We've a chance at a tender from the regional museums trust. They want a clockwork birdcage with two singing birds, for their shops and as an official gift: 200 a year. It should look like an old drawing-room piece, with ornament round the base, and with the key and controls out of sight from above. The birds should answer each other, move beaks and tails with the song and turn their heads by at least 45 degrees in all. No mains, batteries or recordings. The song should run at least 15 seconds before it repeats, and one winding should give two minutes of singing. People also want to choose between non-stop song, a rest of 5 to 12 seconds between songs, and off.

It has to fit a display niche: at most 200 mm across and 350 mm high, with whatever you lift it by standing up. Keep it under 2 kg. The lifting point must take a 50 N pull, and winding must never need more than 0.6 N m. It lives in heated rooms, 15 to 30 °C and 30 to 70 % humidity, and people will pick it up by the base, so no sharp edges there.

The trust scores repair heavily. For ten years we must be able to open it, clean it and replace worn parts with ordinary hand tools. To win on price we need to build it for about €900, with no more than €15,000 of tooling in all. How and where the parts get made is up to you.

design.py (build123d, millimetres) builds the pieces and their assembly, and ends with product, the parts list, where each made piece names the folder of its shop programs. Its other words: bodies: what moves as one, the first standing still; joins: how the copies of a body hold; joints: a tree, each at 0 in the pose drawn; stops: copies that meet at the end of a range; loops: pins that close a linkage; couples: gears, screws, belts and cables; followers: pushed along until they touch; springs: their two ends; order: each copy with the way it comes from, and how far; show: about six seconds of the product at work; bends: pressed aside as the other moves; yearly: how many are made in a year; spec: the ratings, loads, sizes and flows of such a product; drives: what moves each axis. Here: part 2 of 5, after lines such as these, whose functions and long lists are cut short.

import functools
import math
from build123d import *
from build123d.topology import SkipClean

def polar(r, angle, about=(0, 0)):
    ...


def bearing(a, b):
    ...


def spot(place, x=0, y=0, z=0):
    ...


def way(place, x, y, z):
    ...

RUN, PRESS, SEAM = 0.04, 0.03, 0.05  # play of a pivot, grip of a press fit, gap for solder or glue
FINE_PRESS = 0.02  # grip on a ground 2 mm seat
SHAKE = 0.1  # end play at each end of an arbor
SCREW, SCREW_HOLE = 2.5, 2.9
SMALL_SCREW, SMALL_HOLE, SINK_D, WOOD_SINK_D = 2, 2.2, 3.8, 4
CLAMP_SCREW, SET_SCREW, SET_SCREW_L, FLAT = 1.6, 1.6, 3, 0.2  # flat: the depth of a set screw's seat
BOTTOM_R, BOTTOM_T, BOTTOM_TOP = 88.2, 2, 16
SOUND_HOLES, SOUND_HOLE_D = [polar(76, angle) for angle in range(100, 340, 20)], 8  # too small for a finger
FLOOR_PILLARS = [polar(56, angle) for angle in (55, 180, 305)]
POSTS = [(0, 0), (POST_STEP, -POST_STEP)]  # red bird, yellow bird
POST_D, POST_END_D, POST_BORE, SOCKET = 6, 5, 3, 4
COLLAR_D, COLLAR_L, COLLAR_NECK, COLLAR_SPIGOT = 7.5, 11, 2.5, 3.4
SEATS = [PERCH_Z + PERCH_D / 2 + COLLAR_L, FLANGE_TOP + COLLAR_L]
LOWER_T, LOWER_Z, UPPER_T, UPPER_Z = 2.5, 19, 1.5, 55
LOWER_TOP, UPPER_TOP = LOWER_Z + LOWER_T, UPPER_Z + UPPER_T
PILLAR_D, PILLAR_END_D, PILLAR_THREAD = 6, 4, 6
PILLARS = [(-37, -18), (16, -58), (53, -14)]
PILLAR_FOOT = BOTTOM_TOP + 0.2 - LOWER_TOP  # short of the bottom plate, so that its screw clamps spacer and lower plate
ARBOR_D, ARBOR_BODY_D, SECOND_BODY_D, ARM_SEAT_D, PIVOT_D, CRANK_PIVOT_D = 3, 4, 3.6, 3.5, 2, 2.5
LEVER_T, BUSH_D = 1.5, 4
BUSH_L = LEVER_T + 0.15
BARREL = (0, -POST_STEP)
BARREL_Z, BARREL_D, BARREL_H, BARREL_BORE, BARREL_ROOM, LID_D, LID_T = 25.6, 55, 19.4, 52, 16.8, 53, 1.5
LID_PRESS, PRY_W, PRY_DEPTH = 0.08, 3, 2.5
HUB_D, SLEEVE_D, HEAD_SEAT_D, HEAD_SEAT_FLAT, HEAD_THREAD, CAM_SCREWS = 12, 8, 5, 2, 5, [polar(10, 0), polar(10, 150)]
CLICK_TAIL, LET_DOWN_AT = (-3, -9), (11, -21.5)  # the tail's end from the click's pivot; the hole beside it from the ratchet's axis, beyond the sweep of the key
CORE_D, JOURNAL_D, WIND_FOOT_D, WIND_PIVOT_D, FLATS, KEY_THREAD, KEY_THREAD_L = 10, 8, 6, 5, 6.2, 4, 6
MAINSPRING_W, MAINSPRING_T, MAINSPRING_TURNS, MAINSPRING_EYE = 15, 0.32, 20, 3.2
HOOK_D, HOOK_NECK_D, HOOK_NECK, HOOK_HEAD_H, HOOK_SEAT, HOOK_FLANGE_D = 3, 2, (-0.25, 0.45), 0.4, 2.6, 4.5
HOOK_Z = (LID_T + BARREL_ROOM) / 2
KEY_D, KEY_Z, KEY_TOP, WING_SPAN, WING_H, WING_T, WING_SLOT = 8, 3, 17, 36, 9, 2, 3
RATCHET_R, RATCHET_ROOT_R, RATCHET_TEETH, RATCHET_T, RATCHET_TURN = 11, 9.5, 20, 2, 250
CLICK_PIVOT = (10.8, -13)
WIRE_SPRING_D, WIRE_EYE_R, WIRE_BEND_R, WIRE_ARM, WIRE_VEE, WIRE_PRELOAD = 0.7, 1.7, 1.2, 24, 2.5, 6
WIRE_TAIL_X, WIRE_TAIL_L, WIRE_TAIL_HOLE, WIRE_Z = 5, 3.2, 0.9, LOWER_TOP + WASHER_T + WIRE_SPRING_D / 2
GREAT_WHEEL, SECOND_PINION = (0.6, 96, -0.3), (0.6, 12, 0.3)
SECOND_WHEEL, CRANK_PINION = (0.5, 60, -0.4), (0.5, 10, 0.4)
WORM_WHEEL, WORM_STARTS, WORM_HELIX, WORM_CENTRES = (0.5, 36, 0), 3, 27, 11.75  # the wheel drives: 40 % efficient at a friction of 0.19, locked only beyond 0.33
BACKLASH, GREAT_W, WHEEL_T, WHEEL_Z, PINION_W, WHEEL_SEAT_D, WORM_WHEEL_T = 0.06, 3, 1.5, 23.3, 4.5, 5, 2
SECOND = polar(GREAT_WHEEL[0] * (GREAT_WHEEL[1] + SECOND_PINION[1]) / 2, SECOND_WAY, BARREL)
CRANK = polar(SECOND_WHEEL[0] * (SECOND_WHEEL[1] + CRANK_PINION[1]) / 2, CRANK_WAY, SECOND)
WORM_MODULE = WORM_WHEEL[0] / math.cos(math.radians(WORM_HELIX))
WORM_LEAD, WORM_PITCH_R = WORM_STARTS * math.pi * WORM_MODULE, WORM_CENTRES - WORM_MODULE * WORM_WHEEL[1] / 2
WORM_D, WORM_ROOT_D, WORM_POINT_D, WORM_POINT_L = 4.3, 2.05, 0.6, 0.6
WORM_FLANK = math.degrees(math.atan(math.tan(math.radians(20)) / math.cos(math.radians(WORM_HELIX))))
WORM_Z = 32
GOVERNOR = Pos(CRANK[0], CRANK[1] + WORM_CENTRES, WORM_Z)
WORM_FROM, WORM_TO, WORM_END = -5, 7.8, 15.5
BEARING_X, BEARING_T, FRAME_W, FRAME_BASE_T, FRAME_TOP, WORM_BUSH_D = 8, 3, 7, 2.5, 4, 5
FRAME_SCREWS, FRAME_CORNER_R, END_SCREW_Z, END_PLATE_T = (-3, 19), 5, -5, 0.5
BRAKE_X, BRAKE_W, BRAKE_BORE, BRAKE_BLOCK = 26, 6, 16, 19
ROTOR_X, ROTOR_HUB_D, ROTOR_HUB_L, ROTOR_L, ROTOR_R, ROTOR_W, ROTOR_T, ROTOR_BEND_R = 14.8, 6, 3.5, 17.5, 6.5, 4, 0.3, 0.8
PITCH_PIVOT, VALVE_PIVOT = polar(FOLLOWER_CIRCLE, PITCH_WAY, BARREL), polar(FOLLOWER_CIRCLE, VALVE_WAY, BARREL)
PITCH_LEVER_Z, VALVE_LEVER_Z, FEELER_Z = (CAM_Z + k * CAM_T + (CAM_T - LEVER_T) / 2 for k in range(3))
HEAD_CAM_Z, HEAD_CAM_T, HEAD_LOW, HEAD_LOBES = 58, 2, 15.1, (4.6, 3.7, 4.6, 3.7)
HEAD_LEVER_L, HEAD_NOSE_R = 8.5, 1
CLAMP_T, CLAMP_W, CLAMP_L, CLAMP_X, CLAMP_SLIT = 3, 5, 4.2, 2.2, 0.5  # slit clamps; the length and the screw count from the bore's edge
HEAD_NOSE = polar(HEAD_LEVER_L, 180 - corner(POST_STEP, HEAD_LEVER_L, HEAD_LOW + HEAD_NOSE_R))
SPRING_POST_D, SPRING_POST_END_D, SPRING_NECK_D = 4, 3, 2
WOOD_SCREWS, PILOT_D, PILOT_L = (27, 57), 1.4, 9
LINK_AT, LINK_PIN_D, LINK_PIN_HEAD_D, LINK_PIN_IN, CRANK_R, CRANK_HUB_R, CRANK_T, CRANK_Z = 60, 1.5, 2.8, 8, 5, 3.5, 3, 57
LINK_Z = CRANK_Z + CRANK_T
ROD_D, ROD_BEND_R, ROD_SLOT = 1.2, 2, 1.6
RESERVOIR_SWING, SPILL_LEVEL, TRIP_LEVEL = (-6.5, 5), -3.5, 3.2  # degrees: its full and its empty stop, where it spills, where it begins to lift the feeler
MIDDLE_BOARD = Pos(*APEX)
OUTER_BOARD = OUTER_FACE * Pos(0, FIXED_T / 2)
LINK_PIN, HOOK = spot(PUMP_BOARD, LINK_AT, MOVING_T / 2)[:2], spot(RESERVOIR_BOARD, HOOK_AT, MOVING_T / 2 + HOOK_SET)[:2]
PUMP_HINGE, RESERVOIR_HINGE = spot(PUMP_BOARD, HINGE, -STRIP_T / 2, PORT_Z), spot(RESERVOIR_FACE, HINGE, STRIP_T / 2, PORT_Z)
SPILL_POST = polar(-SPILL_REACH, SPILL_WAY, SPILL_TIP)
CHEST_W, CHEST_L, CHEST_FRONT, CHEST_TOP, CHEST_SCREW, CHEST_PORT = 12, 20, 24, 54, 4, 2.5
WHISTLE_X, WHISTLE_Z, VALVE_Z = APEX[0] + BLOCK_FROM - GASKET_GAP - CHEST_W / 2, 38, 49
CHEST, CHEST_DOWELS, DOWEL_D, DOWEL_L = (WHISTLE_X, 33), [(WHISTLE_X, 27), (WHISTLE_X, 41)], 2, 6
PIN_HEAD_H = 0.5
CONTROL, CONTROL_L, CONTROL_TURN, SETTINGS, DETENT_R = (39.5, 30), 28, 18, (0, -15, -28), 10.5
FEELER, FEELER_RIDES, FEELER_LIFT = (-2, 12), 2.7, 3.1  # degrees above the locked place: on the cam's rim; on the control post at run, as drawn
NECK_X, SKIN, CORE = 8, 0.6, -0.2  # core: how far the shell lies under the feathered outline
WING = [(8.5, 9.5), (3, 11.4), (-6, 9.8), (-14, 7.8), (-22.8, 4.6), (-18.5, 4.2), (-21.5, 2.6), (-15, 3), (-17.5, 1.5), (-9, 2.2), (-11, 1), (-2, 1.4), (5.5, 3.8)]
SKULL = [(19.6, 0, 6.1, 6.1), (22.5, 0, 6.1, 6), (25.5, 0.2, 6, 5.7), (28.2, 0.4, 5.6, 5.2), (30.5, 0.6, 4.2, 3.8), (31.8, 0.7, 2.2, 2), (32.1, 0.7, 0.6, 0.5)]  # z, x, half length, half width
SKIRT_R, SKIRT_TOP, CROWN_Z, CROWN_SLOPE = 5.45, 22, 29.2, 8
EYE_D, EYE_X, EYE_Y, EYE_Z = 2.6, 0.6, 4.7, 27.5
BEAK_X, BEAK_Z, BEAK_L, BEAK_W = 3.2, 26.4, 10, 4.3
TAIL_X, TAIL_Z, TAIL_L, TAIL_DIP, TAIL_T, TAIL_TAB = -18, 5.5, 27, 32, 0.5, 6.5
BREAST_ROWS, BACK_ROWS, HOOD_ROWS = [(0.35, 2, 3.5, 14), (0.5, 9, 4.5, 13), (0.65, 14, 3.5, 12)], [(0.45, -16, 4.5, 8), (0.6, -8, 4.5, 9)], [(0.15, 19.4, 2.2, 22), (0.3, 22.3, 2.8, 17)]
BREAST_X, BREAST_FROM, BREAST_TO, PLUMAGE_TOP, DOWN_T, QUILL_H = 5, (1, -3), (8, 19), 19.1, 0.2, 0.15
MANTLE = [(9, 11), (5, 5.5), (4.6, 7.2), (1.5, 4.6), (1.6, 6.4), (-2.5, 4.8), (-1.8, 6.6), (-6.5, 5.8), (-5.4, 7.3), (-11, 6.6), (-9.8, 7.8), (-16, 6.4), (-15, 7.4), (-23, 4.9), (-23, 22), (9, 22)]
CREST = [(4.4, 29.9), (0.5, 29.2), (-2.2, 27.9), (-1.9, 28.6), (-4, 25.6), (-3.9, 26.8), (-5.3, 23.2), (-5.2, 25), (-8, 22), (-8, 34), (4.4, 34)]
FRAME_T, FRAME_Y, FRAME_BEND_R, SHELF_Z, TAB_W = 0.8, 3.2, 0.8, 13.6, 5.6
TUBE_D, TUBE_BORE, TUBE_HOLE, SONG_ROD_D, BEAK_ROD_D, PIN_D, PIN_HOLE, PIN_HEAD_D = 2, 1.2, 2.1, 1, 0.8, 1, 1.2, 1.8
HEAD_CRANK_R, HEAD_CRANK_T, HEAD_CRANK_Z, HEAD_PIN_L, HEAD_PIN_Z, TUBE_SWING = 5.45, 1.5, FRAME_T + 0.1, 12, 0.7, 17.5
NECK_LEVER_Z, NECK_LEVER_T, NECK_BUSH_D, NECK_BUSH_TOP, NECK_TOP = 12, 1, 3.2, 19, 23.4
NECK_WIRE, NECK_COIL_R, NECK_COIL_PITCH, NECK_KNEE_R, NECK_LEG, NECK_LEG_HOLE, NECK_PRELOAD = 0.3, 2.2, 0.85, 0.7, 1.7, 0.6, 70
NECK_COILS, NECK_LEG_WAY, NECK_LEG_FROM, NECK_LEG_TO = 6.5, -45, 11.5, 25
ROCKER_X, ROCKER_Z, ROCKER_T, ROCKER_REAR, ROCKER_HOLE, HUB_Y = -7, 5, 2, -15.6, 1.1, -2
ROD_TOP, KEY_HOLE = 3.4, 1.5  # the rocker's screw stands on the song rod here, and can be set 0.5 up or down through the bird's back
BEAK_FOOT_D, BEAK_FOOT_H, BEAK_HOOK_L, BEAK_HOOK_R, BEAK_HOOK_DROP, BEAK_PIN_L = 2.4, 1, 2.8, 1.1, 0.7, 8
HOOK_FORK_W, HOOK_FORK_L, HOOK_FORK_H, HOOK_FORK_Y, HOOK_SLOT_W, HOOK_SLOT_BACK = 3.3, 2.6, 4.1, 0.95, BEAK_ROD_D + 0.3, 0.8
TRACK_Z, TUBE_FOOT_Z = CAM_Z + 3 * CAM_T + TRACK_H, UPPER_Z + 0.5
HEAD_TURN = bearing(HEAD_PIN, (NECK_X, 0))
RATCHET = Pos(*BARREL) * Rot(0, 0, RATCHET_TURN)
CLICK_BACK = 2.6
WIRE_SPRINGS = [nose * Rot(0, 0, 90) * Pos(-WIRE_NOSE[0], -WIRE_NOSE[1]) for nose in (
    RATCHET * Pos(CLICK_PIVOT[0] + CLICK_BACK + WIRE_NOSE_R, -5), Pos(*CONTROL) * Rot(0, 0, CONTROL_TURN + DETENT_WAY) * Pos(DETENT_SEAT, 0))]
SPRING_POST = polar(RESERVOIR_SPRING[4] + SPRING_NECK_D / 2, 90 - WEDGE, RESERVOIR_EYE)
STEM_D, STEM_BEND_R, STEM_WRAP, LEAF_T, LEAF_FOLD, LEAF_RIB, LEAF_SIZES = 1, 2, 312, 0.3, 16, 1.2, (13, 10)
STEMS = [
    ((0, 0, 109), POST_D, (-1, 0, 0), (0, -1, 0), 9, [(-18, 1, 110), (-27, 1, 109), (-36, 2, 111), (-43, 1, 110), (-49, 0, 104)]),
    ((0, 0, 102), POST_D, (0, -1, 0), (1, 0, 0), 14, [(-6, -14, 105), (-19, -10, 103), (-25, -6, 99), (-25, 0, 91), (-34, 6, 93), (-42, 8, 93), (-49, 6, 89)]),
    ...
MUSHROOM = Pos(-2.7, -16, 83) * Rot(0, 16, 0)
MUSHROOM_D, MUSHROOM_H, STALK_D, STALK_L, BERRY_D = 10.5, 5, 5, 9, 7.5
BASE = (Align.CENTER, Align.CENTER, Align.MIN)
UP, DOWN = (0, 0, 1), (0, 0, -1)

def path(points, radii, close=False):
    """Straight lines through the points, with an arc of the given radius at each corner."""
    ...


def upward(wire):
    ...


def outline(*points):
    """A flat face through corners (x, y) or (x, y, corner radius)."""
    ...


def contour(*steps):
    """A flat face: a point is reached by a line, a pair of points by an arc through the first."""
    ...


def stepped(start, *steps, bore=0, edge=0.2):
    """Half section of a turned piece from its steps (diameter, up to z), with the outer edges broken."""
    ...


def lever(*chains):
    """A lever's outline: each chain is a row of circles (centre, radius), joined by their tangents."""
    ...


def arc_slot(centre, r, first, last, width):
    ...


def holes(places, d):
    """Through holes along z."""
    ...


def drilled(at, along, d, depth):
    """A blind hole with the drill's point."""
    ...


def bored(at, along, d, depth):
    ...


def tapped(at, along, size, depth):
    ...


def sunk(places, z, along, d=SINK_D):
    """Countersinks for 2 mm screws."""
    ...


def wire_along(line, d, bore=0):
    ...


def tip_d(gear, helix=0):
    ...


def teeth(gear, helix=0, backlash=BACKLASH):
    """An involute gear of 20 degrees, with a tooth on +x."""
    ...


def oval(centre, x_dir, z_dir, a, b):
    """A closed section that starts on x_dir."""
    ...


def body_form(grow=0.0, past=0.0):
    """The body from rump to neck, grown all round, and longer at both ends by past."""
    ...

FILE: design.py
def make_body_half(side):
    with BuildPart() as part:
        add(body_form(CORE))
        add(body_form(CORE - SKIN, 0.3), mode=Mode.SUBTRACT)
        bored((0, 0, 0), DOWN, POST_END_D + 0.1, 4)
        bored((0, 0, SHELF_Z), UP, KEY_HOLE, 5)
        split(bisect_by=Plane.XZ, keep=Keep.BOTTOM if side > 0 else Keep.TOP)
    return part.part


def make_left_body():
    return make_body_half(1)


def make_right_body():
    return make_body_half(-1)


def through(points, grow=0):
    """A side view, drawn out right through the bird."""
    face = outline(*points)
    return Solid.extrude(Plane.XZ.offset(12) * (Face(face.outer_wire().offset_2d(grow, Kind.INTERSECTION)) if grow else face), (0, 24, 0))


def ruff(x, tips, points, count, span):
    """All above a row of feathers that hang round an upright axis; they end in points of uneven length."""
    with BuildPart(mode=Mode.PRIVATE) as part:
        with Locations((x, 0, tips + points)):
            Box(40, 40, 30, align=BASE)
        for k in range(count):
            width = 7.5 * math.radians(span) / count / 2
            feather = Plane.YZ.offset(4) * outline((-width, tips + points + 0.1), (0, tips + (k * 2 % 3) * points / 6), (width, tips + points + 0.1))
            turn = Pos(x, 0) * Rot(0, 0, span * ((k + 0.5) / count - 0.5))
            extrude(turn * feather, 9, dir=way(turn, 1, 0, 0))
    return part.part


def fringe(tips, points, count):
    """All ahead of a row of feathers that lie along the back."""
    edge = [(tips + (points if k % 2 == 0 else (k % 3) * points / 6), 9 * (k / count - 1)) for k in range(2 * count + 1)]
    return Solid.extrude(Pos(0, 0, -5) * outline(*edge, (20, 9), (20, -9)), (0, 0, 30))


BREAST_SIDE = [BREAST_FROM, (20, BREAST_FROM[1]), (20, PLUMAGE_TOP), (BREAST_TO[0], PLUMAGE_TOP)]


def make_breast_feathers():
    with BuildPart() as part:
        add(body_form(CORE + DOWN_T))
        for thick, *row in BREAST_ROWS:
            add(body_form(CORE + thick) & ruff(BREAST_X, *row, 200))
        add(through(BREAST_SIDE), mode=Mode.INTERSECT)
        add(body_form(CORE + 0.02, 0.3), mode=Mode.SUBTRACT)
        bored((0, 0, 0), DOWN, COLLAR_D + 0.2, 4)
        with Locations((0, 0, -COLLAR_NECK + 2.3)):  # clear of the feet
            Box(30, 30, 5, align=(Align.CENTER, Align.CENTER, Align.MAX), mode=Mode.SUBTRACT)
    return part.part


def make_back_feathers():
    """They run out in points over the root of each wing."""
    with BuildPart() as part:
        add(body_form(CORE + 1.5 * DOWN_T))
        for thick, *row in BACK_ROWS:
            add(body_form(CORE + thick) & fringe(*row))
        add(through(MANTLE), mode=Mode.INTERSECT)
        add(through(BREAST_SIDE, 0.02), mode=Mode.SUBTRACT)
        add(body_form(CORE + 0.02, 0.3), mode=Mode.SUBTRACT)
        split(bisect_by=Plane.XY.offset(PLUMAGE_TOP), keep=Keep.BOTTOM)
    return part.part


@functools.cache
def make_left_wing():
    """Long flight feathers under a row of short ones."""
    short = [(9, 0), (9, 12), (-7, 12), *[(-10 + 2.5 * (k % 2) + 0.4 * k, 7.5 - 0.8 * k) for k in range(9)]]
    with BuildPart() as part:
        add(body_form(CORE + 1.5 * DOWN_T))
        add(body_form(CORE + 2.5 * DOWN_T) & through(short))
        extrude(Plane.XZ * outline(*[(*p, 0.15 if 3 < k < 11 else 3) for k, p in enumerate(WING)]), 12, dir=(0, 1, 0), mode=Mode.INTERSECT)
        add([through(MANTLE, 0.02), through(BREAST_SIDE, 0.02), body_form(CORE + 0.02, 0.3)], mode=Mode.SUBTRACT)
    return part.part


def make_right_wing():
    with BuildPart() as part:
        mirror(make_left_wing(), Plane.XZ)
    return part.part


@functools.cache
def skull(grow=0.0, past=0.0):
    """The head, grown all round, and longer at the neck by past."""
    lifts = [-past, 0, 0, grow / 4, grow * 0.7, grow * 0.95, grow]
    return Solid.make_loft([oval((x, 0, z + lift), (-1, 0, 0), UP, *[half + math.sqrt(grow**2 - max(lift, 0) ** 2) for half in halves]) for (z, x, *halves), lift in zip(SKULL, lifts)])


CROWN_PLANE = Plane((0, 0, CROWN_Z), z_dir=way(Rot(0, -CROWN_SLOPE, 0), *UP))
BEAK = Pos(BEAK_X, 0, BEAK_Z)


def bill(rows, side):
    """Half of the beak from its rows (x, half width, depth), flat toward the other half."""
    sections = []
    for x, half_width, depth in rows:
        left, right, ridge = (x, half_width, 0), (x, -half_width, 0), (x, 0, side * depth)
        sections.append(Wire([Edge.make_spline([left, ridge, right], [(0, -0.15, side), (0, -0.15, -side)]), Edge.make_line(right, left)]))
    return Solid.make_loft(sections)


def make_head():
    with BuildPart() as part:
        add(skull())
        split(bisect_by=CROWN_PLANE, keep=Keep.BOTTOM)
        revolve(Plane.XZ * outline((NECK_BUSH_D / 2 + 0.2, SKULL[0][0] - 1), (SKIRT_R, SKULL[0][0] - 1), (SKIRT_R, SKIRT_TOP), (NECK_BUSH_D / 2 + 0.2, SKIRT_TOP)), Axis.Z, mode=Mode.SUBTRACT)
        with Locations((0, 0, NECK_BUSH_TOP + SHAKE)):
            Cylinder(NECK_BUSH_D / 2 + 0.2, 1, align=BASE)
        for angle in range(0, 360, 30):  # the neck feathers end in points
            tips = outline((-1.2, SKULL[0][0] - 0.1), (1.2, SKULL[0][0] - 0.1), (0, SKULL[0][0] + 1.3))
            extrude(Rot(0, 0, angle + 15) * (Plane.XZ.offset(4) * tips), 4, dir=way(Rot(0, 0, angle + 15), 0, -1, 0), mode=Mode.SUBTRACT)
        with Locations((0, 0, NECK_TOP + 0.2)):
            Box(4.4, 2 * BEAK_HOOK_L + 0.8, 10, align=BASE, mode=Mode.SUBTRACT)
        extrude(Plane.XZ * outline((1, NECK_TOP + 0.2), (4, NECK_TOP + 0.2), (9, NECK_TOP - 2), (9, 35), (1, 35)), BEAK_W / 2 + 0.2, both=True, mode=Mode.SUBTRACT)
        with Locations((0, HOOK_FORK_Y - HOOK_FORK_L / 2, NECK_TOP + 0.2)):  # a fork turns the beak rod with the head, and keeps its hook on the beak's heel
            Box(HOOK_FORK_W, HOOK_FORK_L, HOOK_FORK_H, align=BASE)
        bored((0, 0, NECK_BUSH_TOP), UP, TUBE_HOLE, NECK_TOP + 0.5 - NECK_BUSH_TOP)
        bored((0, 0, NECK_BUSH_TOP), UP, TUBE_HOLE + 0.5, 1)  # keeps the glue from the neck's bearing
        bored(spot(Rot(0, 0, -HEAD_TURN), *NECK_LEGS[1][:2], SKIRT_TOP), UP, NECK_LEG_HOLE, 2.5)
        with Locations((0, -HOOK_SLOT_BACK, NECK_BUSH_TOP)):  # lets the hook of the beak rod pass, and guides it in the fork
            Box(HOOK_SLOT_W, HOOK_SLOT_BACK + BEAK_HOOK_L + 0.2, 10, align=(Align.CENTER, Align.MIN, Align.MIN), mode=Mode.SUBTRACT)
        bored((BEAK_X, -7, BEAK_Z), (0, 1, 0), PIN_D + 0.1, 11)
        with Locations((EYE_X, EYE_Y, EYE_Z), (EYE_X, -EYE_Y, EYE_Z)):
            Sphere(EYE_D / 2 + 0.02, mode=Mode.SUBTRACT)
        for side in (1, -1):
            bored((EYE_X, side * EYE_Y, EYE_Z), (0, side, 0), EYE_D + 0.06, 3)
    return part.part


def make_crown():
    """Closes the head, and carries the upper beak."""
    with BuildPart() as part:
        add(skull())
        split(bisect_by=CROWN_PLANE, keep=Keep.TOP)
        rows = [(1.5, BEAK_W / 2, 4.1), (4.5, BEAK_W / 2 - 0.25, 3.1), (8, 1.2, 1.8), (BEAK_L + 0.5, 0.35, 0.6)]
        add(BEAK * Pos(0, 0, 0.5) * bill(rows, 1))
        web = outline((1.3, BEAK_Z + 1.6), (5, BEAK_Z + 1.6), (5, CROWN_Z + 0.4), (4, CROWN_Z + 1), (1.3, CROWN_Z + 1))  # carries the beak under the crown
        extrude(Plane.XZ * web, BEAK_W / 2 - 0.6, both=True)
    return part.part


def make_head_feathers():
    """Cheeks and throat; open for the beak and the eyes."""
    with BuildPart() as part:
        for thick, *row in HOOD_ROWS:
            add(skull(thick) & ruff(0, *row, 360))
        add([through(CREST, 0.02), skull(0.02, 0.2)], mode=Mode.SUBTRACT)
        with Locations((1, 0, SKULL[0][0] - 1)):
            Box(10, BEAK_W + 0.6, 20, align=(Align.MIN, Align.CENTER, Align.MIN), mode=Mode.SUBTRACT)
        bored((EYE_X, -10, EYE_Z), (0, 1, 0), EYE_D + 0.4, 20)
    return part.part


def make_crest():
    """Dark feathers that run from the beak over the crown and down the nape."""
    with BuildPart() as part:
        add(skull(0.4))
        add(through(CREST), mode=Mode.INTERSECT)
        add(skull(0.02, 0.2), mode=Mode.SUBTRACT)
    return part.part


def make_lower_beak():
    """Drops open by its weight; the hook of the beak rod lies on its heel and holds it shut."""
    heel = -BEAK_HOOK_DROP - BEAK_ROD_D / 2 - 0.45
    with BuildPart() as part:
        Cylinder(1.25, BEAK_W, rotation=(90, 0, 0))
        add(Pos(0, 0, 0.3) * bill([(0.4, BEAK_W / 2 - 0.1, 2.1), (3.5, 1.8, 1.9), (7, 1.15, 1.3), (BEAK_L - 0.4, 0.35, 0.6)], -1))
        extrude(Plane.XZ.offset(-BEAK_W / 2) * lever([((0, 0), 1.2), ((-1.6, heel), 0.45), ((-BEAK_X - 1.2, heel), 0.45)]), 0.9, dir=(0, -1, 0))
        bored((0, -BEAK_W, 0), (0, 1, 0), PIN_HOLE, 2 * BEAK_W)
    return part.part


def quills(root, length, spread, count):
    """Feathers that fan out along -x: the root and the tip of each."""
    return [((-root, 0), polar(length - 1.2 * abs(k - (count - 1) / 2), 180 + spread * (k - (count - 1) / 2))) for k in range(count)]


def make_tail_arm():
    """The rocker presses its lip; the tail is glued on its finger."""
    reach, lip = ROCKER_REAR - TAIL_X, ROCKER_Z - ROCKER_T / 2 - TAIL_Z
    with BuildPart() as part:
        with BuildSketch():
            add(lever([((0, 0), 1.8), ((0.7, lip - 0.8), 0.8), ((reach + 0.5, lip - 0.6), 0.6)]))
            add(Rot(0, 0, TAIL_DIP) * outline((0, 0), (-TAIL_TAB, 0), (-TAIL_TAB, -1.1, 0.5), (0, -1.8)))
        extrude(amount=ROCKER_T)
        holes([(0, 0)], TUBE_D + SEAM)
    return part.part


def make_tail_hub():
    return make_tube(FRAME_Y - 0.15 - HUB_Y)


def make_tail():
    feathers = quills(3.9, TAIL_L - 1.5, 4.5, 5)
    with BuildPart() as part:
        extrude(lever(*[[(root, 1.9), (tip, 1.5)] for root, tip in feathers]), TAIL_T)
        extrude(lever(*[[(polar(-5, bearing(root, tip), tip), 0.2), (tip, 0.1)] for root, tip in feathers]), TAIL_T + QUILL_H)
    return part.part


def make_tail_coverts():
    """Two rows of short feathers on the root of the tail."""
    with BuildPart() as part:
        for row, (length, count) in enumerate(((TAIL_L - 8, 5), (TAIL_L - 12, 4)), 1):
            extrude(lever(*[[(root, 2.2), (polar(-3, bearing(root, tip), tip), 1.3), (tip, 0.2)] for root, tip in quills(9, length, 6, count)]), row * TAIL_T)
    return part.part


def make_feet():
    with BuildPart() as part:
        Cylinder(POST_END_D / 2 + 0.9, 0.6, align=BASE)
        for side in (1, -1):
            ankle = Vector(7, side * 4, 0.9)
            extrude(lever([((2, side * 1.2), 0.9), ((ankle.X, ankle.Y), 0.7)]), 0.6)
            with Locations(ankle):
                Sphere(1.3)
            for toe in (-1, 0, 1):
                tip = ankle + (3.2, toe * 2, -2.4)
                add(wire_along(path([ankle, ankle + (2.8, toe * 1.8, 0.2), tip], 1.6), 1.6))
                with Locations(tip):
                    Sphere(0.87)
        holes([(0, 0)], POST_END_D + 0.1)
        Box(POST_END_D, 2 * POST_END_D, 2, align=(Align.MAX, Align.CENTER, Align.CENTER), mode=Mode.SUBTRACT)
    return part.part


def frame_outline():
    """The side plate between its two bends."""
    low, high = FRAME_T + FRAME_BEND_R, SHELF_Z - FRAME_BEND_R
    return [(-TAB_W / 2, low), (TAB_W / 2, low), (TAB_W / 2, 3), (NECK_X + TAB_W / 2, 9), (NECK_X + TAB_W / 2, high), (NECK_X - TAB_W / 2, high),
            (NECK_X - TAB_W / 2, high - 1.4), (TAIL_X - 1.6, TAIL_Z + 1.4), (TAIL_X - 1.6, TAIL_Z - 1.4), (ROCKER_X, 3), (-TAB_W / 2, 3)]


def make_bird_frame():
    outer, start = FRAME_T + FRAME_BEND_R, FRAME_Y - FRAME_BEND_R
    with BuildPart() as part:
        extrude(Plane.XZ.offset(-FRAME_Y) * outline(*frame_outline()), FRAME_T, dir=(0, 1, 0))
        for x, z, side in ((0, outer, -1), (NECK_X, SHELF_Z - FRAME_BEND_R, 1)):
            bend = (start, z)
            tab = contour(polar(outer, 0, bend), [polar(outer, side * 45, bend), polar(outer, side * 90, bend)], (-TAB_W / 2, z + side * outer),
                          (-TAB_W / 2, z + side * FRAME_BEND_R), polar(FRAME_BEND_R, side * 90, bend), [polar(FRAME_BEND_R, side * 45, bend), polar(FRAME_BEND_R, 0, bend)])
            extrude(Plane.YZ.offset(x) * tab, TAB_W / 2, both=True)
        holes([(0, 0)], COLLAR_SPIGOT + 0.1)
        holes([(NECK_X, 0)], NECK_BUSH_D + 0.1)
        bored(spot(Pos(NECK_X, 0), *NECK_LEGS[0]), UP, NECK_LEG_HOLE, FRAME_T)
        for x, z in ((ROCKER_X, ROCKER_Z), (TAIL_X, TAIL_Z)):
            bored((x, FRAME_Y, z), (0, 1, 0), PIN_D + SEAM, FRAME_T)
    return part.part


def make_neck_bush():
    with BuildPart() as part:
        revolve(stepped(NECK_LEVER_Z + NECK_LEVER_T + SHAKE - SHELF_Z, (NECK_BUSH_D + 0.8, 0), (NECK_BUSH_D, NECK_BUSH_TOP - SHELF_Z), bore=TUBE_HOLE, edge=0.15), Axis.Z)
    return part.part


def make_tube(length):
    with BuildPart() as part:
        Cylinder(TUBE_D / 2, length, align=BASE)
        holes([(0, 0)], TUBE_BORE)
    return part.part


def make_neck_tube():
    return make_tube(NECK_TOP - NECK_LEVER_Z)


def make_long_head_tube():
    return make_tube(SEATS[0] + HEAD_CRANK_Z + HEAD_CRANK_T - TUBE_FOOT_Z)


def make_short_head_tube():
    return make_tube(SEATS[1] + HEAD_CRANK_Z + HEAD_CRANK_T - TUBE_FOOT_Z)


def make_headed_wire(d, length, head=PIN_HEAD_D, tip=0.3):
    with BuildPart() as part:
        revolve(Plane.XZ * outline((0, 0), (d / 2 - tip, 0), (d / 2, tip), (d / 2, length - PIN_HEAD_H), (head / 2, length - PIN_HEAD_H), (head / 2, length), (0, length)), Axis.Z)
    return part.part


def make_long_song_rod():
    return make_headed_wire(SONG_ROD_D, SEATS[0] + ROD_TOP - TRACK_Z)


def make_short_song_rod():
    return make_headed_wire(SONG_ROD_D, SEATS[1] + ROD_TOP - TRACK_Z)


def make_pivot_pin():
    return make_headed_wire(PIN_D, FRAME_Y + FRAME_T - HUB_Y + SHAKE + PIN_HEAD_H, tip=0.15)


def make_head_crank():
    with BuildPart() as part:
        extrude(lever([((0, 0), 2.1), ((HEAD_CRANK_R, 0), 1.2)]), HEAD_CRANK_T)
        holes([(0, 0)], TUBE_D + SEAM)
        holes([(HEAD_CRANK_R, 0)], PIN_D + SEAM)
    return part.part


def make_neck_lever():
    """The neck spring holds its finger against the crank pin; the hub stands back, so that the pin passes it by 0.55."""
    with BuildPart() as part:
        with BuildSketch():
            with Locations((0.25, 0)):
                Circle(1.75)
            add(outline((0.25, -PIN_D / 2), (-4.2, -PIN_D / 2, 0.3), (-4.2, -1.5, 0.5), (0.25, -1.75)))
        extrude(amount=NECK_LEVER_T)
        holes([(0, 0)], TUBE_D + SEAM)
    return part.part


def neck_spring_corners():
    """A torsion spring close round the neck bush from shelf to head, so that it cannot cock, with a leg through each: its corners and their radii."""
    start, count, heading = SHELF_Z + FRAME_T + 1.1, round(4 * NECK_COILS), NECK_LEG_WAY + math.degrees(math.atan2(NECK_LEG, NECK_COIL_R))
    coil = [Vector(*polar(NECK_COIL_R * math.sqrt(2), heading + 45 + 90 * k), start + NECK_COIL_PITCH * k / 4) for k in range(-1, count + 1)]
    reach = 0.5 + NECK_LEG / NECK_COIL_R / 2
    low, high = coil[1] + (coil[0] - coil[1]) * reach, coil[-2] + (coil[-1] - coil[-2]) * reach
    radius = (coil[1] - coil[0]).length / 2 * math.tan(math.radians((coil[0] - coil[1]).get_angle(coil[2] - coil[1])) / 2)
    return [Vector(low.X, low.Y, NECK_LEG_FROM), low, *coil[1:-1], high, Vector(high.X, high.Y, NECK_LEG_TO)], [0, NECK_KNEE_R, *[radius] * count, NECK_KNEE_R, 0]


NECK_LEGS = [(*tuple(neck_spring_corners()[0][end])[:2], z) for end, z in ((0, SHELF_Z), (-1, NECK_TOP))]  # where they bear in their holes


def make_neck_spring():
    return wire_along(path(*neck_spring_corners()), NECK_WIRE)


def make_rocker():
    """Its screw stands on the song rod, and is turned until the beak just shuts. It passes round the crank pin, lifts the beak rod and presses the tail."""
    rear, rod, pad, hub = ROCKER_REAR - ROCKER_X, -ROCKER_X, NECK_X - ROCKER_X, FRAME_Y - 0.15
    clear, near, far = -2.6, HEAD_CRANK_R - 1.2 - ROCKER_X, HEAD_CRANK_R + 1 - ROCKER_X
    with BuildPart() as part:
        extrude(outline((rear, -1), (-1.5, -1, 0.3), (-1.5, HUB_Y), (1.5, HUB_Y), (1.5, -1.7), (rod + 1, -1.7, 1), (near - 0.8, clear - 1.4, 1), (far + 0.9, clear - 1.4, 1.2),
                        (pad + 1.3, -1, 1), (pad + 1.3, 1.2, 0.6), (far, 1.2, 0.3), (far, clear, 0.5), (near, clear, 0.5), (rod + 1.8, 1.7, 1.2), (1.5, 1.7, 0.3), (1.5, hub), (-1.5, hub),
                        (-1.5, 1, 0.3), (rear, 1)), ROCKER_T)
        bored((0, -4, ROCKER_T / 2), (0, 1, 0), ROCKER_HOLE, 8)
        holes([(rod, 0)], SET_SCREW)
    return part.part


BEAK_ROD_Z = ROCKER_Z + ROCKER_T / 2
BEAK_ROD = [(0, 0, 0.1), (0, 0, BEAK_Z - BEAK_HOOK_DROP - BEAK_ROD_Z), (0, BEAK_HOOK_L, BEAK_Z - BEAK_HOOK_DROP - BEAK_ROD_Z)]


def make_beak_rod():
    return wire_along(path(BEAK_ROD, BEAK_HOOK_R), BEAK_ROD_D)


def make_beak_foot():
    with BuildPart() as part:
        revolve(stepped(0, (BEAK_FOOT_D, BEAK_FOOT_H), bore=BEAK_ROD_D + SEAM), Axis.Z)
    return part.part


def clamp_jaws(bore):
    return outline((0, -CLAMP_W / 2), (bore / 2 + CLAMP_L, -CLAMP_W / 2, 0.5), (bore / 2 + CLAMP_L, CLAMP_W / 2, 0.5), (0, CLAMP_W / 2))


def clamp_screw_seat(bore):
    return bore / 2 + CLAMP_X, -CLAMP_W / 2, CLAMP_T / 2


def make_clamped_lever(face, bore):
    with BuildPart() as part:
        extrude(face, CLAMP_T)
        holes([(0, 0)], bore)
        bored(clamp_screw_seat(bore), (0, 1, 0), CLAMP_SCREW, CLAMP_W)
        bored(clamp_screw_seat(bore), (0, 1, 0), CLAMP_SCREW + 0.1, CLAMP_W / 2)
        Box(bore / 2 + CLAMP_L, CLAMP_SLIT, CLAMP_T, align=(Align.MIN, Align.CENTER, Align.MIN), mode=Mode.SUBTRACT)
    return part.part


def head_lever_outline():
    with BuildSketch(mode=Mode.PRIVATE) as sketch:
        add(lever([((0, 0), CLAMP_W / 2), ((-1.9, 5.2), 1.5), (HEAD_NOSE, HEAD_NOSE_R)]))
        add(clamp_jaws(TUBE_D))
    return sketch.face()


def make_head_lever():
    """A slit clamp holds it on the head tube, where the head's timing is set."""
    return make_clamped_lever(head_lever_outline(), TUBE_D)


# Foliage

def stem_corners(number):
    """The corners of a stem about the centre of its winding, from where it leaves the winding."""
    centre, host_d, leave, side, run, corners = STEMS[number]
    start = Vector(side) * (host_d + STEM_D) / 2
    return [start, start + Vector(leave) * run] + [Vector(c) - Vector(centre) for c in corners]

def stem_line(number):
    corners, leave = stem_corners(number), Vector(STEMS[number][2])
    along, across = polar(1, 360 - STEM_WRAP)
    winding = Edge.make_three_point_arc(corners[0] * along + leave * corners[0].length * across, -corners[0], corners[0])
    return Wire([winding, *path(corners, STEM_BEND_R).edges()])


def make_stem(number):
    return wire_along(stem_line(number), STEM_D)


def make_upper_vine():
    return make_stem(0)


def make_lower_vine():
    return make_stem(1)


def make_mushroom_wire():
    return make_stem(2)


def make_hanging_vine():
    return make_stem(3)


def make_sprig():
    return make_stem(4)


def make_climbing_vine():
    return make_stem(5)


def make_tall_vine():
    return make_stem(6)


def make_short_vine():
    return make_stem(7)


STEM_PLACES = [Pos(*stem[0]) for stem in STEMS] + [Rot(0, 0, 180) * Pos(*STEMS[4][0])]


def stem_leg(copy, leg):
    corners = stem_corners(copy if copy < len(STEMS) else 4)
    return [Vector(spot(STEM_PLACES[copy], *p)) for p in corners[leg:leg + 2 or None]]


def leaf_place(copy, leg, share, roll, turn):
    a, b = stem_leg(copy, leg)
    along = (b - a).normalized()
    facing = Vector(0, -1, 0.6) - along * along.dot(Vector(0, -1, 0.6))
    return Location(Plane(a + (b - a) * share, x_dir=along, z_dir=facing)) * Rot(roll, 0, 0) * Pos(0, 0, STEM_D / 2 - 0.03) * Rot(0, 0, turn)


def leaf_outline(length):
    """A scalloped leaf along +x, glued on at the origin."""
    notches = [(-0.15, 0.04), (0.08, 0.27), (0.25, 0.36), (0.43, 0.34), (0.58, 0.25), (0.73, 0.12)]
    points = [(x * length, -y * length) for x, y in notches] + [(x * length, y * length) for x, y in notches[::-1]]
    steps = [points[0]]
    for k, (a, b) in enumerate(zip(points, points[1:])):
        steps.append([polar(math.dist(a, b) * (0.06 if k in (0, len(points) - 2) else 0.36), bearing(a, b) - 90, ((a[0] + b[0]) / 2, (a[1] + b[1]) / 2)), b])
    return contour(*steps)


LEAF_BEND_R = 2


def make_leaf(length):
    """Cupped along both sides of its midrib."""
    def side(lift):
        centre, r = (LEAF_RIB, LEAF_T + LEAF_BEND_R), LEAF_BEND_R + LEAF_T - lift
        crease = polar(r, LEAF_FOLD - 90, centre)
        return [polar(r, -90, centre), polar(r, LEAF_FOLD / 2 - 90, centre), crease, polar(length, LEAF_FOLD, crease)]

    under, over = side(0), side(LEAF_T)
    with BuildPart() as part:
        extrude(Plane.YZ * contour((0, 0), under[0], under[1:3], under[3], over[3], over[2], [over[1], over[0]], (0, LEAF_T)), length, both=True)
        mirror(about=Plane.XZ)
        extrude(leaf_outline(length), length, both=True, mode=Mode.INTERSECT)
    return part.part


def make_large_leaf():
    return make_leaf(LEAF_SIZES[0])


def make_small_leaf():
    return make_leaf(LEAF_SIZES[1])


def stem_socket(place, copy):
    """The hole in which a stem's end is glued."""
    a, b = (Vector(spot(place.inverse(), *p)) for p in stem_leg(copy, -2))
    bored(b + (b - a).normalized() * 0.2, a - b, STEM_D + 0.1, 6)


def make_mushroom_stalk():
    with BuildPart() as part:
        revolve(Plane.XZ * contour((0, 0), (0.8, 0), [(STALK_D / 2, 3.2), (STALK_D / 2 - 0.4, STALK_L - 2)], (1.2, STALK_L - 2), (1.2, STALK_L), (0, STALK_L)), Axis.Z)
        stem_socket(MUSHROOM, 2)
    return part.part


def make_mushroom_cap():
    r = MUSHROOM_D / 2
    with BuildPart() as part:
        revolve(Plane.XZ * contour((0, 2.1), (1.25, 2.1), (1.25, 0), (r - 0.6, 0), [(r, 0.7), (r - 0.2, 1.6)], [(r * 0.58, MUSHROOM_H - 0.9), (0, MUSHROOM_H)]), Axis.Z)
    return part.part


BERRY = Pos(*STEMS[4][5][-1])


def make_berry():
    with BuildPart() as part:
        Sphere(BERRY_D / 2)
        stem_socket(BERRY, 4)
    return part.part


# Movement

GOVERNOR_SCREWS = [spot(GOVERNOR, x)[:2] for x in FRAME_SCREWS]
BOARD_SCREWS = [spot(board, at)[:2] for board in (MIDDLE_BOARD, OUTER_BOARD) for at in WOOD_SCREWS]
CLICK, LET_DOWN = (spot(RATCHET, *p)[:2] for p in (CLICK_PIVOT, LET_DOWN_AT))
WIRE_SCREWS = [spot(place)[:2] for place in WIRE_SPRINGS]
WIRE_TAILS = [spot(place, WIRE_TAIL_X, -WIRE_EYE_R)[:2] for place in WIRE_SPRINGS]


def make_lower_plate():
    arm, way_ = math.dist(RESERVOIR_HINGE[:2], HOOK), bearing(RESERVOIR_HINGE, HOOK)
    play = math.degrees((ROD_SLOT + 0.4 - ROD_D) / 2 / arm)
    with BuildPart() as part:
        extrude(outline((-65, -3, 7), (-40, -36, 10), (-20, -63, 7), (20, -65, 7), (39, -52, 7), (61, -17, 7), (61, 42, 10), (54, 60, 6), (29, 75, 8), (-2, 74, 8), (-40, 60, 10), (-58, 45, 8)), LOWER_T)
        holes([BARREL], WIND_FOOT_D)
        holes([SECOND, CRANK, PITCH_PIVOT, VALVE_PIVOT, FEELER], PIVOT_D)
        holes([SPRING_POST, SPILL_POST], SPRING_POST_END_D)
        holes(PILLARS + FLOOR_PILLARS, PILLAR_END_D)
        holes(CHEST_DOWELS, DOWEL_D)
        holes(WIRE_TAILS, WIRE_TAIL_HOLE)
        holes([CLICK, CONTROL, *WIRE_SCREWS], SCREW)
        holes([LET_DOWN], SOUND_HOLE_D)
        holes(GOVERNOR_SCREWS, SCREW_HOLE)
        holes([CHEST], CHEST_SCREW + 0.5)
        holes(BOARD_SCREWS, SMALL_HOLE)
        sunk(BOARD_SCREWS, 0, UP, WOOD_SINK_D)
        extrude(arc_slot(RESERVOIR_HINGE[:2], arm, way_ + RESERVOIR_SWING[0] + play, way_ + RESERVOIR_SWING[1] - play, ROD_SLOT + 0.4), LOWER_T, mode=Mode.SUBTRACT)  # the reservoir's stops
        for place, d in (((-21.5, 26.5), 14), ((-37, 13), 22), ((-4, 26), 16), ((17, 22), 18), ((15, 0), 22), ((-11, -4), 16), ((-43, -6), 14), ((1, -47), 22), ((22, -34), 18), ((43, -29), 14),
                         ((16, 55), 22), ((-12, 52), 17), ((49, -3), 12), ((41, 59), 8)):
            holes([place], d)
    return part.part


def make_upper_plate():
    with BuildPart() as part:
        extrude(outline((-45, -19, 6), (-17, -61, 6), (21, -64, 6), (27, -36, 6), (62, -17, 5), (41, 4, 6), (10, 7, 6), (0, 17, 5), (-8, 17, 6), (-28, 8, 6)), UPPER_T)
        holes([BARREL], SLEEVE_D)
        holes([SECOND, PITCH_PIVOT, VALVE_PIVOT, FEELER], PIVOT_D)
        holes([CRANK], CRANK_PIVOT_D)
        holes(PILLARS, PILLAR_END_D)
        holes(POSTS, TUBE_D + 1.5)
        holes([polar(22, angle, BARREL) for angle in (180, 240, 290)], 16)
    return part.part


def make_pillar():
    length = UPPER_Z - LOWER_TOP
    with BuildPart() as part:
        revolve(stepped(PILLAR_FOOT, (PILLAR_END_D + PRESS, 0), (PILLAR_D, length), (PILLAR_END_D - RUN, length + UPPER_T - 0.2), edge=0.3), Axis.Z)
        tapped((0, 0, PILLAR_FOOT), UP, SCREW, PILLAR_THREAD)
        tapped((0, 0, length + UPPER_T - 0.2), DOWN, SCREW, PILLAR_THREAD)
    return part.part


def make_spacer():
    """Carries the lower plate, under each of the six pillars."""
    with BuildPart() as part:
        revolve(stepped(0, (PILLAR_D, LOWER_Z - BOTTOM_TOP), bore=PILLAR_END_D + 0.1), Axis.Z)
    return part.part


WIND_PIVOT_L, BARREL_TOP = 6, HEAD_CAM_Z + HEAD_CAM_T - 0.2 - BARREL_Z


def make_barrel_blank():
    with BuildPart() as part:
        revolve(stepped(0, (tip_d(GREAT_WHEEL), GREAT_W), (BARREL_D, BARREL_H), (HUB_D - RUN, UPPER_Z - SHAKE - BARREL_Z), (SLEEVE_D - RUN, HEAD_CAM_Z - BARREL_Z),
                        (HEAD_SEAT_D, BARREL_TOP), edge=0.3), Axis.Z)
        tapped((0, 0, BARREL_TOP), DOWN, SCREW, HEAD_THREAD)
        bored((0, 0, 0), UP, LID_D, LID_T)
        bored((0, 0, 0), UP, BARREL_BORE, BARREL_ROOM)
        bored((0, 0, BARREL_ROOM), UP, WIND_PIVOT_D, WIND_PIVOT_L + 1)
        drilled((0, 0, BARREL_ROOM), UP, WIND_PIVOT_D - 0.2, WIND_PIVOT_L + 2)
    return part.part


def gaps(gear):
    """What the hob takes away."""
    return Face(Wire.make_circle(tip_d(gear) / 2 + 1), [teeth(gear).scale(1.0001).outer_wire()])


def make_barrel():
    with BuildPart() as part:
        add(make_barrel_blank())
        extrude(gaps(GREAT_WHEEL), GREAT_W, mode=Mode.SUBTRACT)
        for place in CAM_SCREWS:
            bored((*place, BARREL_H), DOWN, SCREW, BARREL_H - BARREL_ROOM)
        bored((0, -BARREL_D / 2, HOOK_Z), (0, 1, 0), HOOK_D, 3)
        with Locations((HEAD_SEAT_FLAT, 0, HEAD_CAM_Z - BARREL_Z)):  # keys the head cam to the song
            Box(2, HEAD_SEAT_D, HEAD_CAM_T, align=(Align.MIN, Align.CENTER, Align.MIN), mode=Mode.SUBTRACT)
    return part.part


def make_barrel_lid_blank():
    with BuildPart() as part:
        revolve(stepped(0, (LID_D + LID_PRESS, LID_T), bore=JOURNAL_D, edge=0.3), Axis.Z)
    return part.part


def make_barrel_lid():
    """A blade in the notch prises it out."""
    with BuildPart() as part:
        add(make_barrel_lid_blank())
        with BuildSketch():
            with Locations((LID_D / 2, 0)):
                SlotOverall(2 * PRY_DEPTH, PRY_W)
        extrude(amount=LID_T, mode=Mode.SUBTRACT)
    return part.part


def make_turned_arbor():
    core_top = BARREL_Z + BARREL_ROOM - SHAKE / 2
    with BuildPart() as part:
        revolve(stepped(KEY_TOP - KEY_THREAD_L, (KEY_THREAD, KEY_TOP - 1.3), (KEY_THREAD - 1, KEY_TOP), (WIND_FOOT_D - RUN, LOWER_TOP + SHAKE / 2),
                        (JOURNAL_D - RUN, BARREL_Z + LID_T + SHAKE), (CORE_D, core_top), (WIND_PIVOT_D - RUN, core_top + WIND_PIVOT_L), edge=0.3), Axis.Z)
    return part.part


def make_winding_arbor():
    with BuildPart() as part:
        add(make_turned_arbor())
        with Locations(*[(side * (FLATS / 2 + 1), 0, LOWER_TOP) for side in (1, -1)]):
            Box(2, JOURNAL_D, RATCHET_T + 0.2, align=BASE, mode=Mode.SUBTRACT)
        mouth = (*polar(CORE_D / 2, -90 - RATCHET_TURN), BARREL_Z + HOOK_Z)
        bored(mouth, (-mouth[0], -mouth[1], 0), HOOK_D, HOOK_SEAT + 0.4)
        drilled(mouth, (-mouth[0], -mouth[1], 0), HOOK_D - 0.2, HOOK_SEAT + 0.9)
    return part.part


def make_hook(seat, flange=0):
    """The mainspring lies on z = 0; its eye passes the head and catches in the neck."""
    steps = [(HOOK_FLANGE_D, -seat)] * bool(flange) + [(HOOK_D + PRESS, HOOK_NECK[0]), (HOOK_NECK_D, HOOK_NECK[1]), (HOOK_D - 0.1, HOOK_NECK[1] + HOOK_HEAD_H)]
    with BuildPart() as part:
        revolve(stepped(-seat - flange, *steps, edge=0.1), Axis.Z)
    return part.part


def make_arbor_hook():
    return make_hook(HOOK_SEAT)


def make_barrel_hook():
    """Its flange lies outside the wall, against the inward pull of the wound spring."""
    return make_hook((BARREL_D - BARREL_BORE) / 2, 0.5)


def make_mainspring():
    """Half wound; an eye at each end takes the hooks."""
    step = (BARREL_BORE / 2 - MAINSPRING_T - CORE_D / 2) / MAINSPRING_TURNS / 2
    sides = []
    for face in (0, MAINSPRING_T):
        arcs = [((step * (k % 2), 0), CORE_D / 2 + face + k * step, -180 * k) for k in range(2 * MAINSPRING_TURNS + 1)]
        sides.append(Wire([Edge.make_three_point_arc(*[polar(r, start - turn, centre) for turn in (0, 90, 180)]) for centre, r, start in arcs]))
    with BuildPart() as part:
        extrude(upward(Wire([*sides[0].edges(), *sides[1].edges(), *[Edge.make_line(sides[0] @ end, sides[1] @ end) for end in (0, 1)]])), MAINSPRING_W / 2, both=True)
        for side, r in ((-1, CORE_D / 2), (1, BARREL_BORE / 2 - MAINSPRING_T)):
            bored((side * (MAINSPRING_EYE - HOOK_NECK_D - 0.04) / 2, 0.6 - r, 0), (0, -1, 0), MAINSPRING_EYE, 0.7 + MAINSPRING_T)
    return part.part


def make_turned_key_hub():
    with BuildPart() as part:
        revolve(stepped(0, (KEY_D, KEY_TOP - KEY_Z), edge=0.5), Axis.Z)
        tapped((0, 0, KEY_TOP - KEY_Z), DOWN, KEY_THREAD, KEY_THREAD_L + 1.1)
    return part.part


def make_key_hub():
    with BuildPart() as part:
        add(make_turned_key_hub())
        Box(KEY_D, WING_T + 0.1, WING_SLOT, align=BASE, mode=Mode.SUBTRACT)
    return part.part


def make_key_wings():
    half = [(KEY_D / 2 + 0.1, WING_SLOT), (KEY_D / 2 + 0.1, WING_H - 3, 1), (WING_SPAN / 2, WING_H + 1, 4), (WING_SPAN / 2, 0, 3)]
    with BuildPart() as part:
        extrude(outline(*half, *[(-x, *rest) for x, *rest in half[::-1]]), WING_T)
    return part.part


def make_ratchet():
    step = 360 / RATCHET_TEETH
    with BuildPart() as part:
        extrude(outline(*[p for k in range(RATCHET_TEETH) for p in (polar(RATCHET_ROOT_R, k * step), polar(RATCHET_R, k * step), polar(RATCHET_R, k * step + 2))]), RATCHET_T)
        with BuildSketch():
            Circle(JOURNAL_D / 2 + 0.05)
            Rectangle(FLATS + 0.1, 2 * JOURNAL_D, mode=Mode.INTERSECT)
        extrude(amount=RATCHET_T, mode=Mode.SUBTRACT)
    return part.part


def make_click():
    """A driver, put through the hole in both plates, pushes its tail to let the spring down."""
    tip = (RATCHET_ROOT_R + 0.04 - CLICK_PIVOT[0], -0.04 - CLICK_PIVOT[1])
    with BuildPart() as part:
        with BuildSketch():
            Circle(3.6)
            add(lever([((0, 0), 2.5), (CLICK_TAIL, 1.5)]))
            add(outline((-1.5, 0), (CLICK_BACK, 0), (CLICK_BACK, tip[1], 1.5), tip, (0.3, tip[1] - 3.3, 2), (-0.5, 6, 4)))
        extrude(amount=LEVER_T)
        holes([(0, 0)], BUSH_D)
    return part.part


def make_pivot_bush():
    with BuildPart() as part:
        revolve(stepped(0, (BUSH_D - RUN - 0.02, BUSH_L), bore=SCREW + 0.1, edge=0.1), Axis.Z)
    return part.part


WIRE_SPRING = [(WIRE_TAIL_X, -WIRE_EYE_R, -WIRE_TAIL_L), (WIRE_TAIL_X, -WIRE_EYE_R), (-WIRE_EYE_R, -WIRE_EYE_R), (-WIRE_EYE_R, WIRE_EYE_R), (WIRE_ARM - WIRE_VEE, WIRE_EYE_R),
               (WIRE_ARM, WIRE_EYE_R + WIRE_VEE), (WIRE_ARM + 2.1, WIRE_EYE_R + WIRE_VEE - 2.1)]
WIRE_SPRING_RADII = [0, WIRE_BEND_R, WIRE_EYE_R, WIRE_EYE_R, WIRE_BEND_R, WIRE_BEND_R, 0]


def make_wire_spring():
    """Its eye is clamped on a washer, and its tail stands in the plate, so that it can't turn. One presses the click, one is the detent of the control lever."""
    return wire_along(path(WIRE_SPRING, WIRE_SPRING_RADII), WIRE_SPRING_D)


# The arbors' steps (diameter, up to z): each wheel and lever slides over a lead and is pressed only for its own width, against a shoulder
ARBOR_FOOT, SEAT_D, LEAD_D = LOWER_Z - 0.2, ARBOR_D + PRESS, ARBOR_D - 0.1
LOWER_PIVOT, UPPER_PIVOT, UPPER_SHOULDER = (PIVOT_D - RUN, LOWER_TOP + SHAKE), (PIVOT_D - RUN, UPPER_TOP), UPPER_Z - SHAKE
PISTON_ARM_Z = WHISTLE_Z - CLAMP_T / 2
SECOND_ARBOR = [LOWER_PIVOT, (SEAT_D, WHEEL_Z + WHEEL_T + PINION_W), (SECOND_BODY_D, UPPER_SHOULDER), UPPER_PIVOT]
PITCH_ARBOR = [LOWER_PIVOT, (ARBOR_BODY_D, PISTON_ARM_Z), (ARM_SEAT_D - 0.01, PITCH_LEVER_Z), (SEAT_D, PITCH_LEVER_Z + LEVER_T + 0.3), (LEAD_D, UPPER_SHOULDER), UPPER_PIVOT]
VALVE_ARBOR, FEELER_ARBOR = ([LOWER_PIVOT, (ARBOR_BODY_D, z), (SEAT_D, z + LEVER_T + 0.3), (LEAD_D, UPPER_SHOULDER), UPPER_PIVOT] for z in (VALVE_LEVER_Z, FEELER_Z))
CRANK_ARBOR = [(PIVOT_D - RUN, LOWER_TOP + SHAKE + 0.2), (PIVOT_D + FINE_PRESS, LOWER_TOP + SHAKE + PINION_W), (LEAD_D, WORM_Z - WORM_WHEEL_T / 2 - 0.3), (SEAT_D, WORM_Z + WORM_WHEEL_T / 2),
               *FEELER_ARBOR[1:-1], (CRANK_PIVOT_D - RUN, CRANK_Z), (PIVOT_D - 0.01, LINK_Z - 0.2)]
FLAT_AT, CRANK_FLAT_Z, WORM_FLAT_Z = PIVOT_D / 2 - FLAT, CRANK_Z + 0.3, ROTOR_X - ROTOR_HUB_L + 0.3


def make_arbor(steps):
    with BuildPart() as part:
        revolve(stepped(ARBOR_FOOT, *steps), Axis.Z)
    return part.part


def make_second_arbor():
    return make_arbor(SECOND_ARBOR)


def make_pitch_arbor():
    return make_arbor(PITCH_ARBOR)


def make_valve_arbor():
    return make_arbor(VALVE_ARBOR)


def make_feeler_arbor():
    return make_arbor(FEELER_ARBOR)


def screw_flat(z):
    """The seat of a set screw on the +x side of a 2 mm end, from that height up."""
    with Locations((FLAT_AT, 0, z)):
        Box(1, PIVOT_D, 10, align=(Align.MIN, Align.CENTER, Align.MIN), mode=Mode.SUBTRACT)


def make_crank_arbor():
    with BuildPart() as part:
        add(make_arbor(CRANK_ARBOR))
        screw_flat(CRANK_FLAT_Z)
    return part.part


def make_second_pinion_blank():
    with BuildPart() as part:
        revolve(stepped(-0.2, (WHEEL_SEAT_D + PRESS, WHEEL_T), (tip_d(SECOND_PINION), WHEEL_T + PINION_W), bore=ARBOR_D), Axis.Z)
    return part.part


def make_second_pinion():
    with BuildPart() as part:
        add(make_second_pinion_blank())
        extrude(Pos(0, 0, WHEEL_T) * gaps(SECOND_PINION), PINION_W, mode=Mode.SUBTRACT)
    return part.part


def make_crank_pinion_blank():
    with BuildPart() as part:
        revolve(stepped(0, (ARBOR_D + 0.5, 0.6), (tip_d(CRANK_PINION), PINION_W), bore=PIVOT_D), Axis.Z)
    return part.part


def make_crank_pinion():
    with BuildPart() as part:
        add(make_crank_pinion_blank())
        extrude(gaps(CRANK_PINION), PINION_W, mode=Mode.SUBTRACT)
    return part.part


def make_second_wheel():
    with BuildPart() as part:
        extrude(teeth(SECOND_WHEEL), WHEEL_T)
        holes([(0, 0)], WHEEL_SEAT_D)
        holes([polar(8.3, angle) for angle in range(0, 360, 72)], 6)
    return part.part


WORM_WHEEL_HOLES, WORM_WHEEL_HOLE = [polar(5.8, angle) for angle in range(0, 360, 90)], 4
WORM_WHEEL_TWIST = math.degrees(WORM_WHEEL_T * math.tan(math.radians(WORM_HELIX)) / (WORM_MODULE * WORM_WHEEL[1] / 2))


def make_worm_wheel():
    with BuildPart() as part:
        add(Solid.extrude_linear_with_rotation(teeth(WORM_WHEEL, WORM_HELIX, 2 * BACKLASH), (0, 0, 0), (0, 0, WORM_WHEEL_T), WORM_WHEEL_TWIST))
        holes([(0, 0)], ARBOR_D)
        holes(WORM_WHEEL_HOLES, WORM_WHEEL_HOLE)
    return part.part


WORM_TIP = 0.02 - BEARING_X - BEARING_T
WORM_POINT = [(WORM_POINT_D / 2, WORM_TIP), ((PIVOT_D - RUN) / 2, WORM_TIP + WORM_POINT_L)]


def make_worm_blank():
    """The thrust goes through a point onto the end plate."""
    with BuildPart() as part:
        revolve(stepped(WORM_TIP, (PIVOT_D - RUN, WORM_FROM), (WORM_D, WORM_TO), (PIVOT_D - RUN, WORM_END), edge=0.4), Axis.Z)
        revolve(Plane.XZ * outline(*WORM_POINT, (PIVOT_D, WORM_TIP)), Axis.Z, mode=Mode.SUBTRACT)
    return part.part


def worm_gap(r):
    """The width of the worm's groove at that radius."""
    return WORM_LEAD / WORM_STARTS / 2 + BACKLASH + 2 * (r - WORM_PITCH_R) * math.tan(math.radians(WORM_FLANK))


def make_worm():
    root, rim = WORM_ROOT_D / 2, WORM_D / 2 + 0.1
    section = Plane.XZ * outline((root, -worm_gap(root) / 2), (rim, -worm_gap(rim) / 2), (rim, worm_gap(rim) / 2), (root, worm_gap(root) / 2))
    turn = Solid.sweep(section, Edge.make_helix(WORM_LEAD, WORM_LEAD, WORM_PITCH_R), is_frenet=True)
    with BuildPart() as part:
        add(make_worm_blank())
        for start in range(WORM_STARTS):
            for k in (-2, -1, 0, 1):
                add(Pos(0, 0, k * WORM_LEAD) * Rot(0, 0, start * 360 / WORM_STARTS) * turn, mode=Mode.SUBTRACT)
        screw_flat(WORM_FLAT_Z)
    return part.part


def make_governor_frame():
    """Both worm bearings and the brake drum in one piece."""
    foot, end = LOWER_TOP - WORM_Z, BEARING_X + BEARING_T
    base = foot + FRAME_BASE_T
    with BuildPart() as part:
        extrude(Plane.XZ * outline((-end, foot), (BRAKE_X, foot), (BRAKE_X, base), (end, base), (end, FRAME_TOP), (BEARING_X, FRAME_TOP), (BEARING_X, base),
                                   (-BEARING_X, base), (-BEARING_X, FRAME_TOP), (-end, FRAME_TOP)), FRAME_W / 2, both=True)
        with Locations((BRAKE_X + BRAKE_W / 2, 0, foot)):
            Box(BRAKE_W, BRAKE_BLOCK, BRAKE_BLOCK / 2 - foot, align=BASE)
        fillet([edge for edge in part.edges().filter_by(Axis.Z) if abs(edge.center().X - BRAKE_X) < 0.01 and edge.center().Z < base], FRAME_CORNER_R)
        for x, d, length in ((-end, PIVOT_D, BEARING_T), (BEARING_X, WORM_BUSH_D, BEARING_T), (BRAKE_X, BRAKE_BORE, BRAKE_W)):
            bored((x, 0, 0), (1, 0, 0), d, length)
        bored((-end, 0, END_SCREW_Z), (1, 0, 0), SCREW, BEARING_T)
        holes([(x, 0) for x in FRAME_SCREWS], SCREW)
    return part.part


def make_worm_bush():
    with BuildPart() as part:
        revolve(stepped(0, (WORM_BUSH_D + PRESS, BEARING_T), bore=PIVOT_D, edge=0.3), Axis.Z)
    return part.part


def make_end_plate():
    with BuildPart() as part:
        extrude(outline((-FRAME_W / 2, -3, 1), (FRAME_W / 2, -3, 1), (FRAME_W / 2, 3 - END_SCREW_Z, 1), (-FRAME_W / 2, 3 - END_SCREW_Z, 1)), END_PLATE_T)
        holes([(0, 0)], SCREW_HOLE)
    return part.part


def make_rotor_hub_blank():
    with BuildPart() as part:
        revolve(stepped(0, (ROTOR_HUB_D, ROTOR_HUB_L), bore=PIVOT_D), Axis.Z)
    return part.part


def make_rotor_hub():
    with BuildPart() as part:
        add(make_rotor_hub_blank())
        bored((0, 0, ROTOR_HUB_L / 2), (1, 0, 0), SET_SCREW, ROTOR_HUB_D)
    return part.part


SHOE_X = BRAKE_X + BRAKE_W / 2 - ROTOR_X
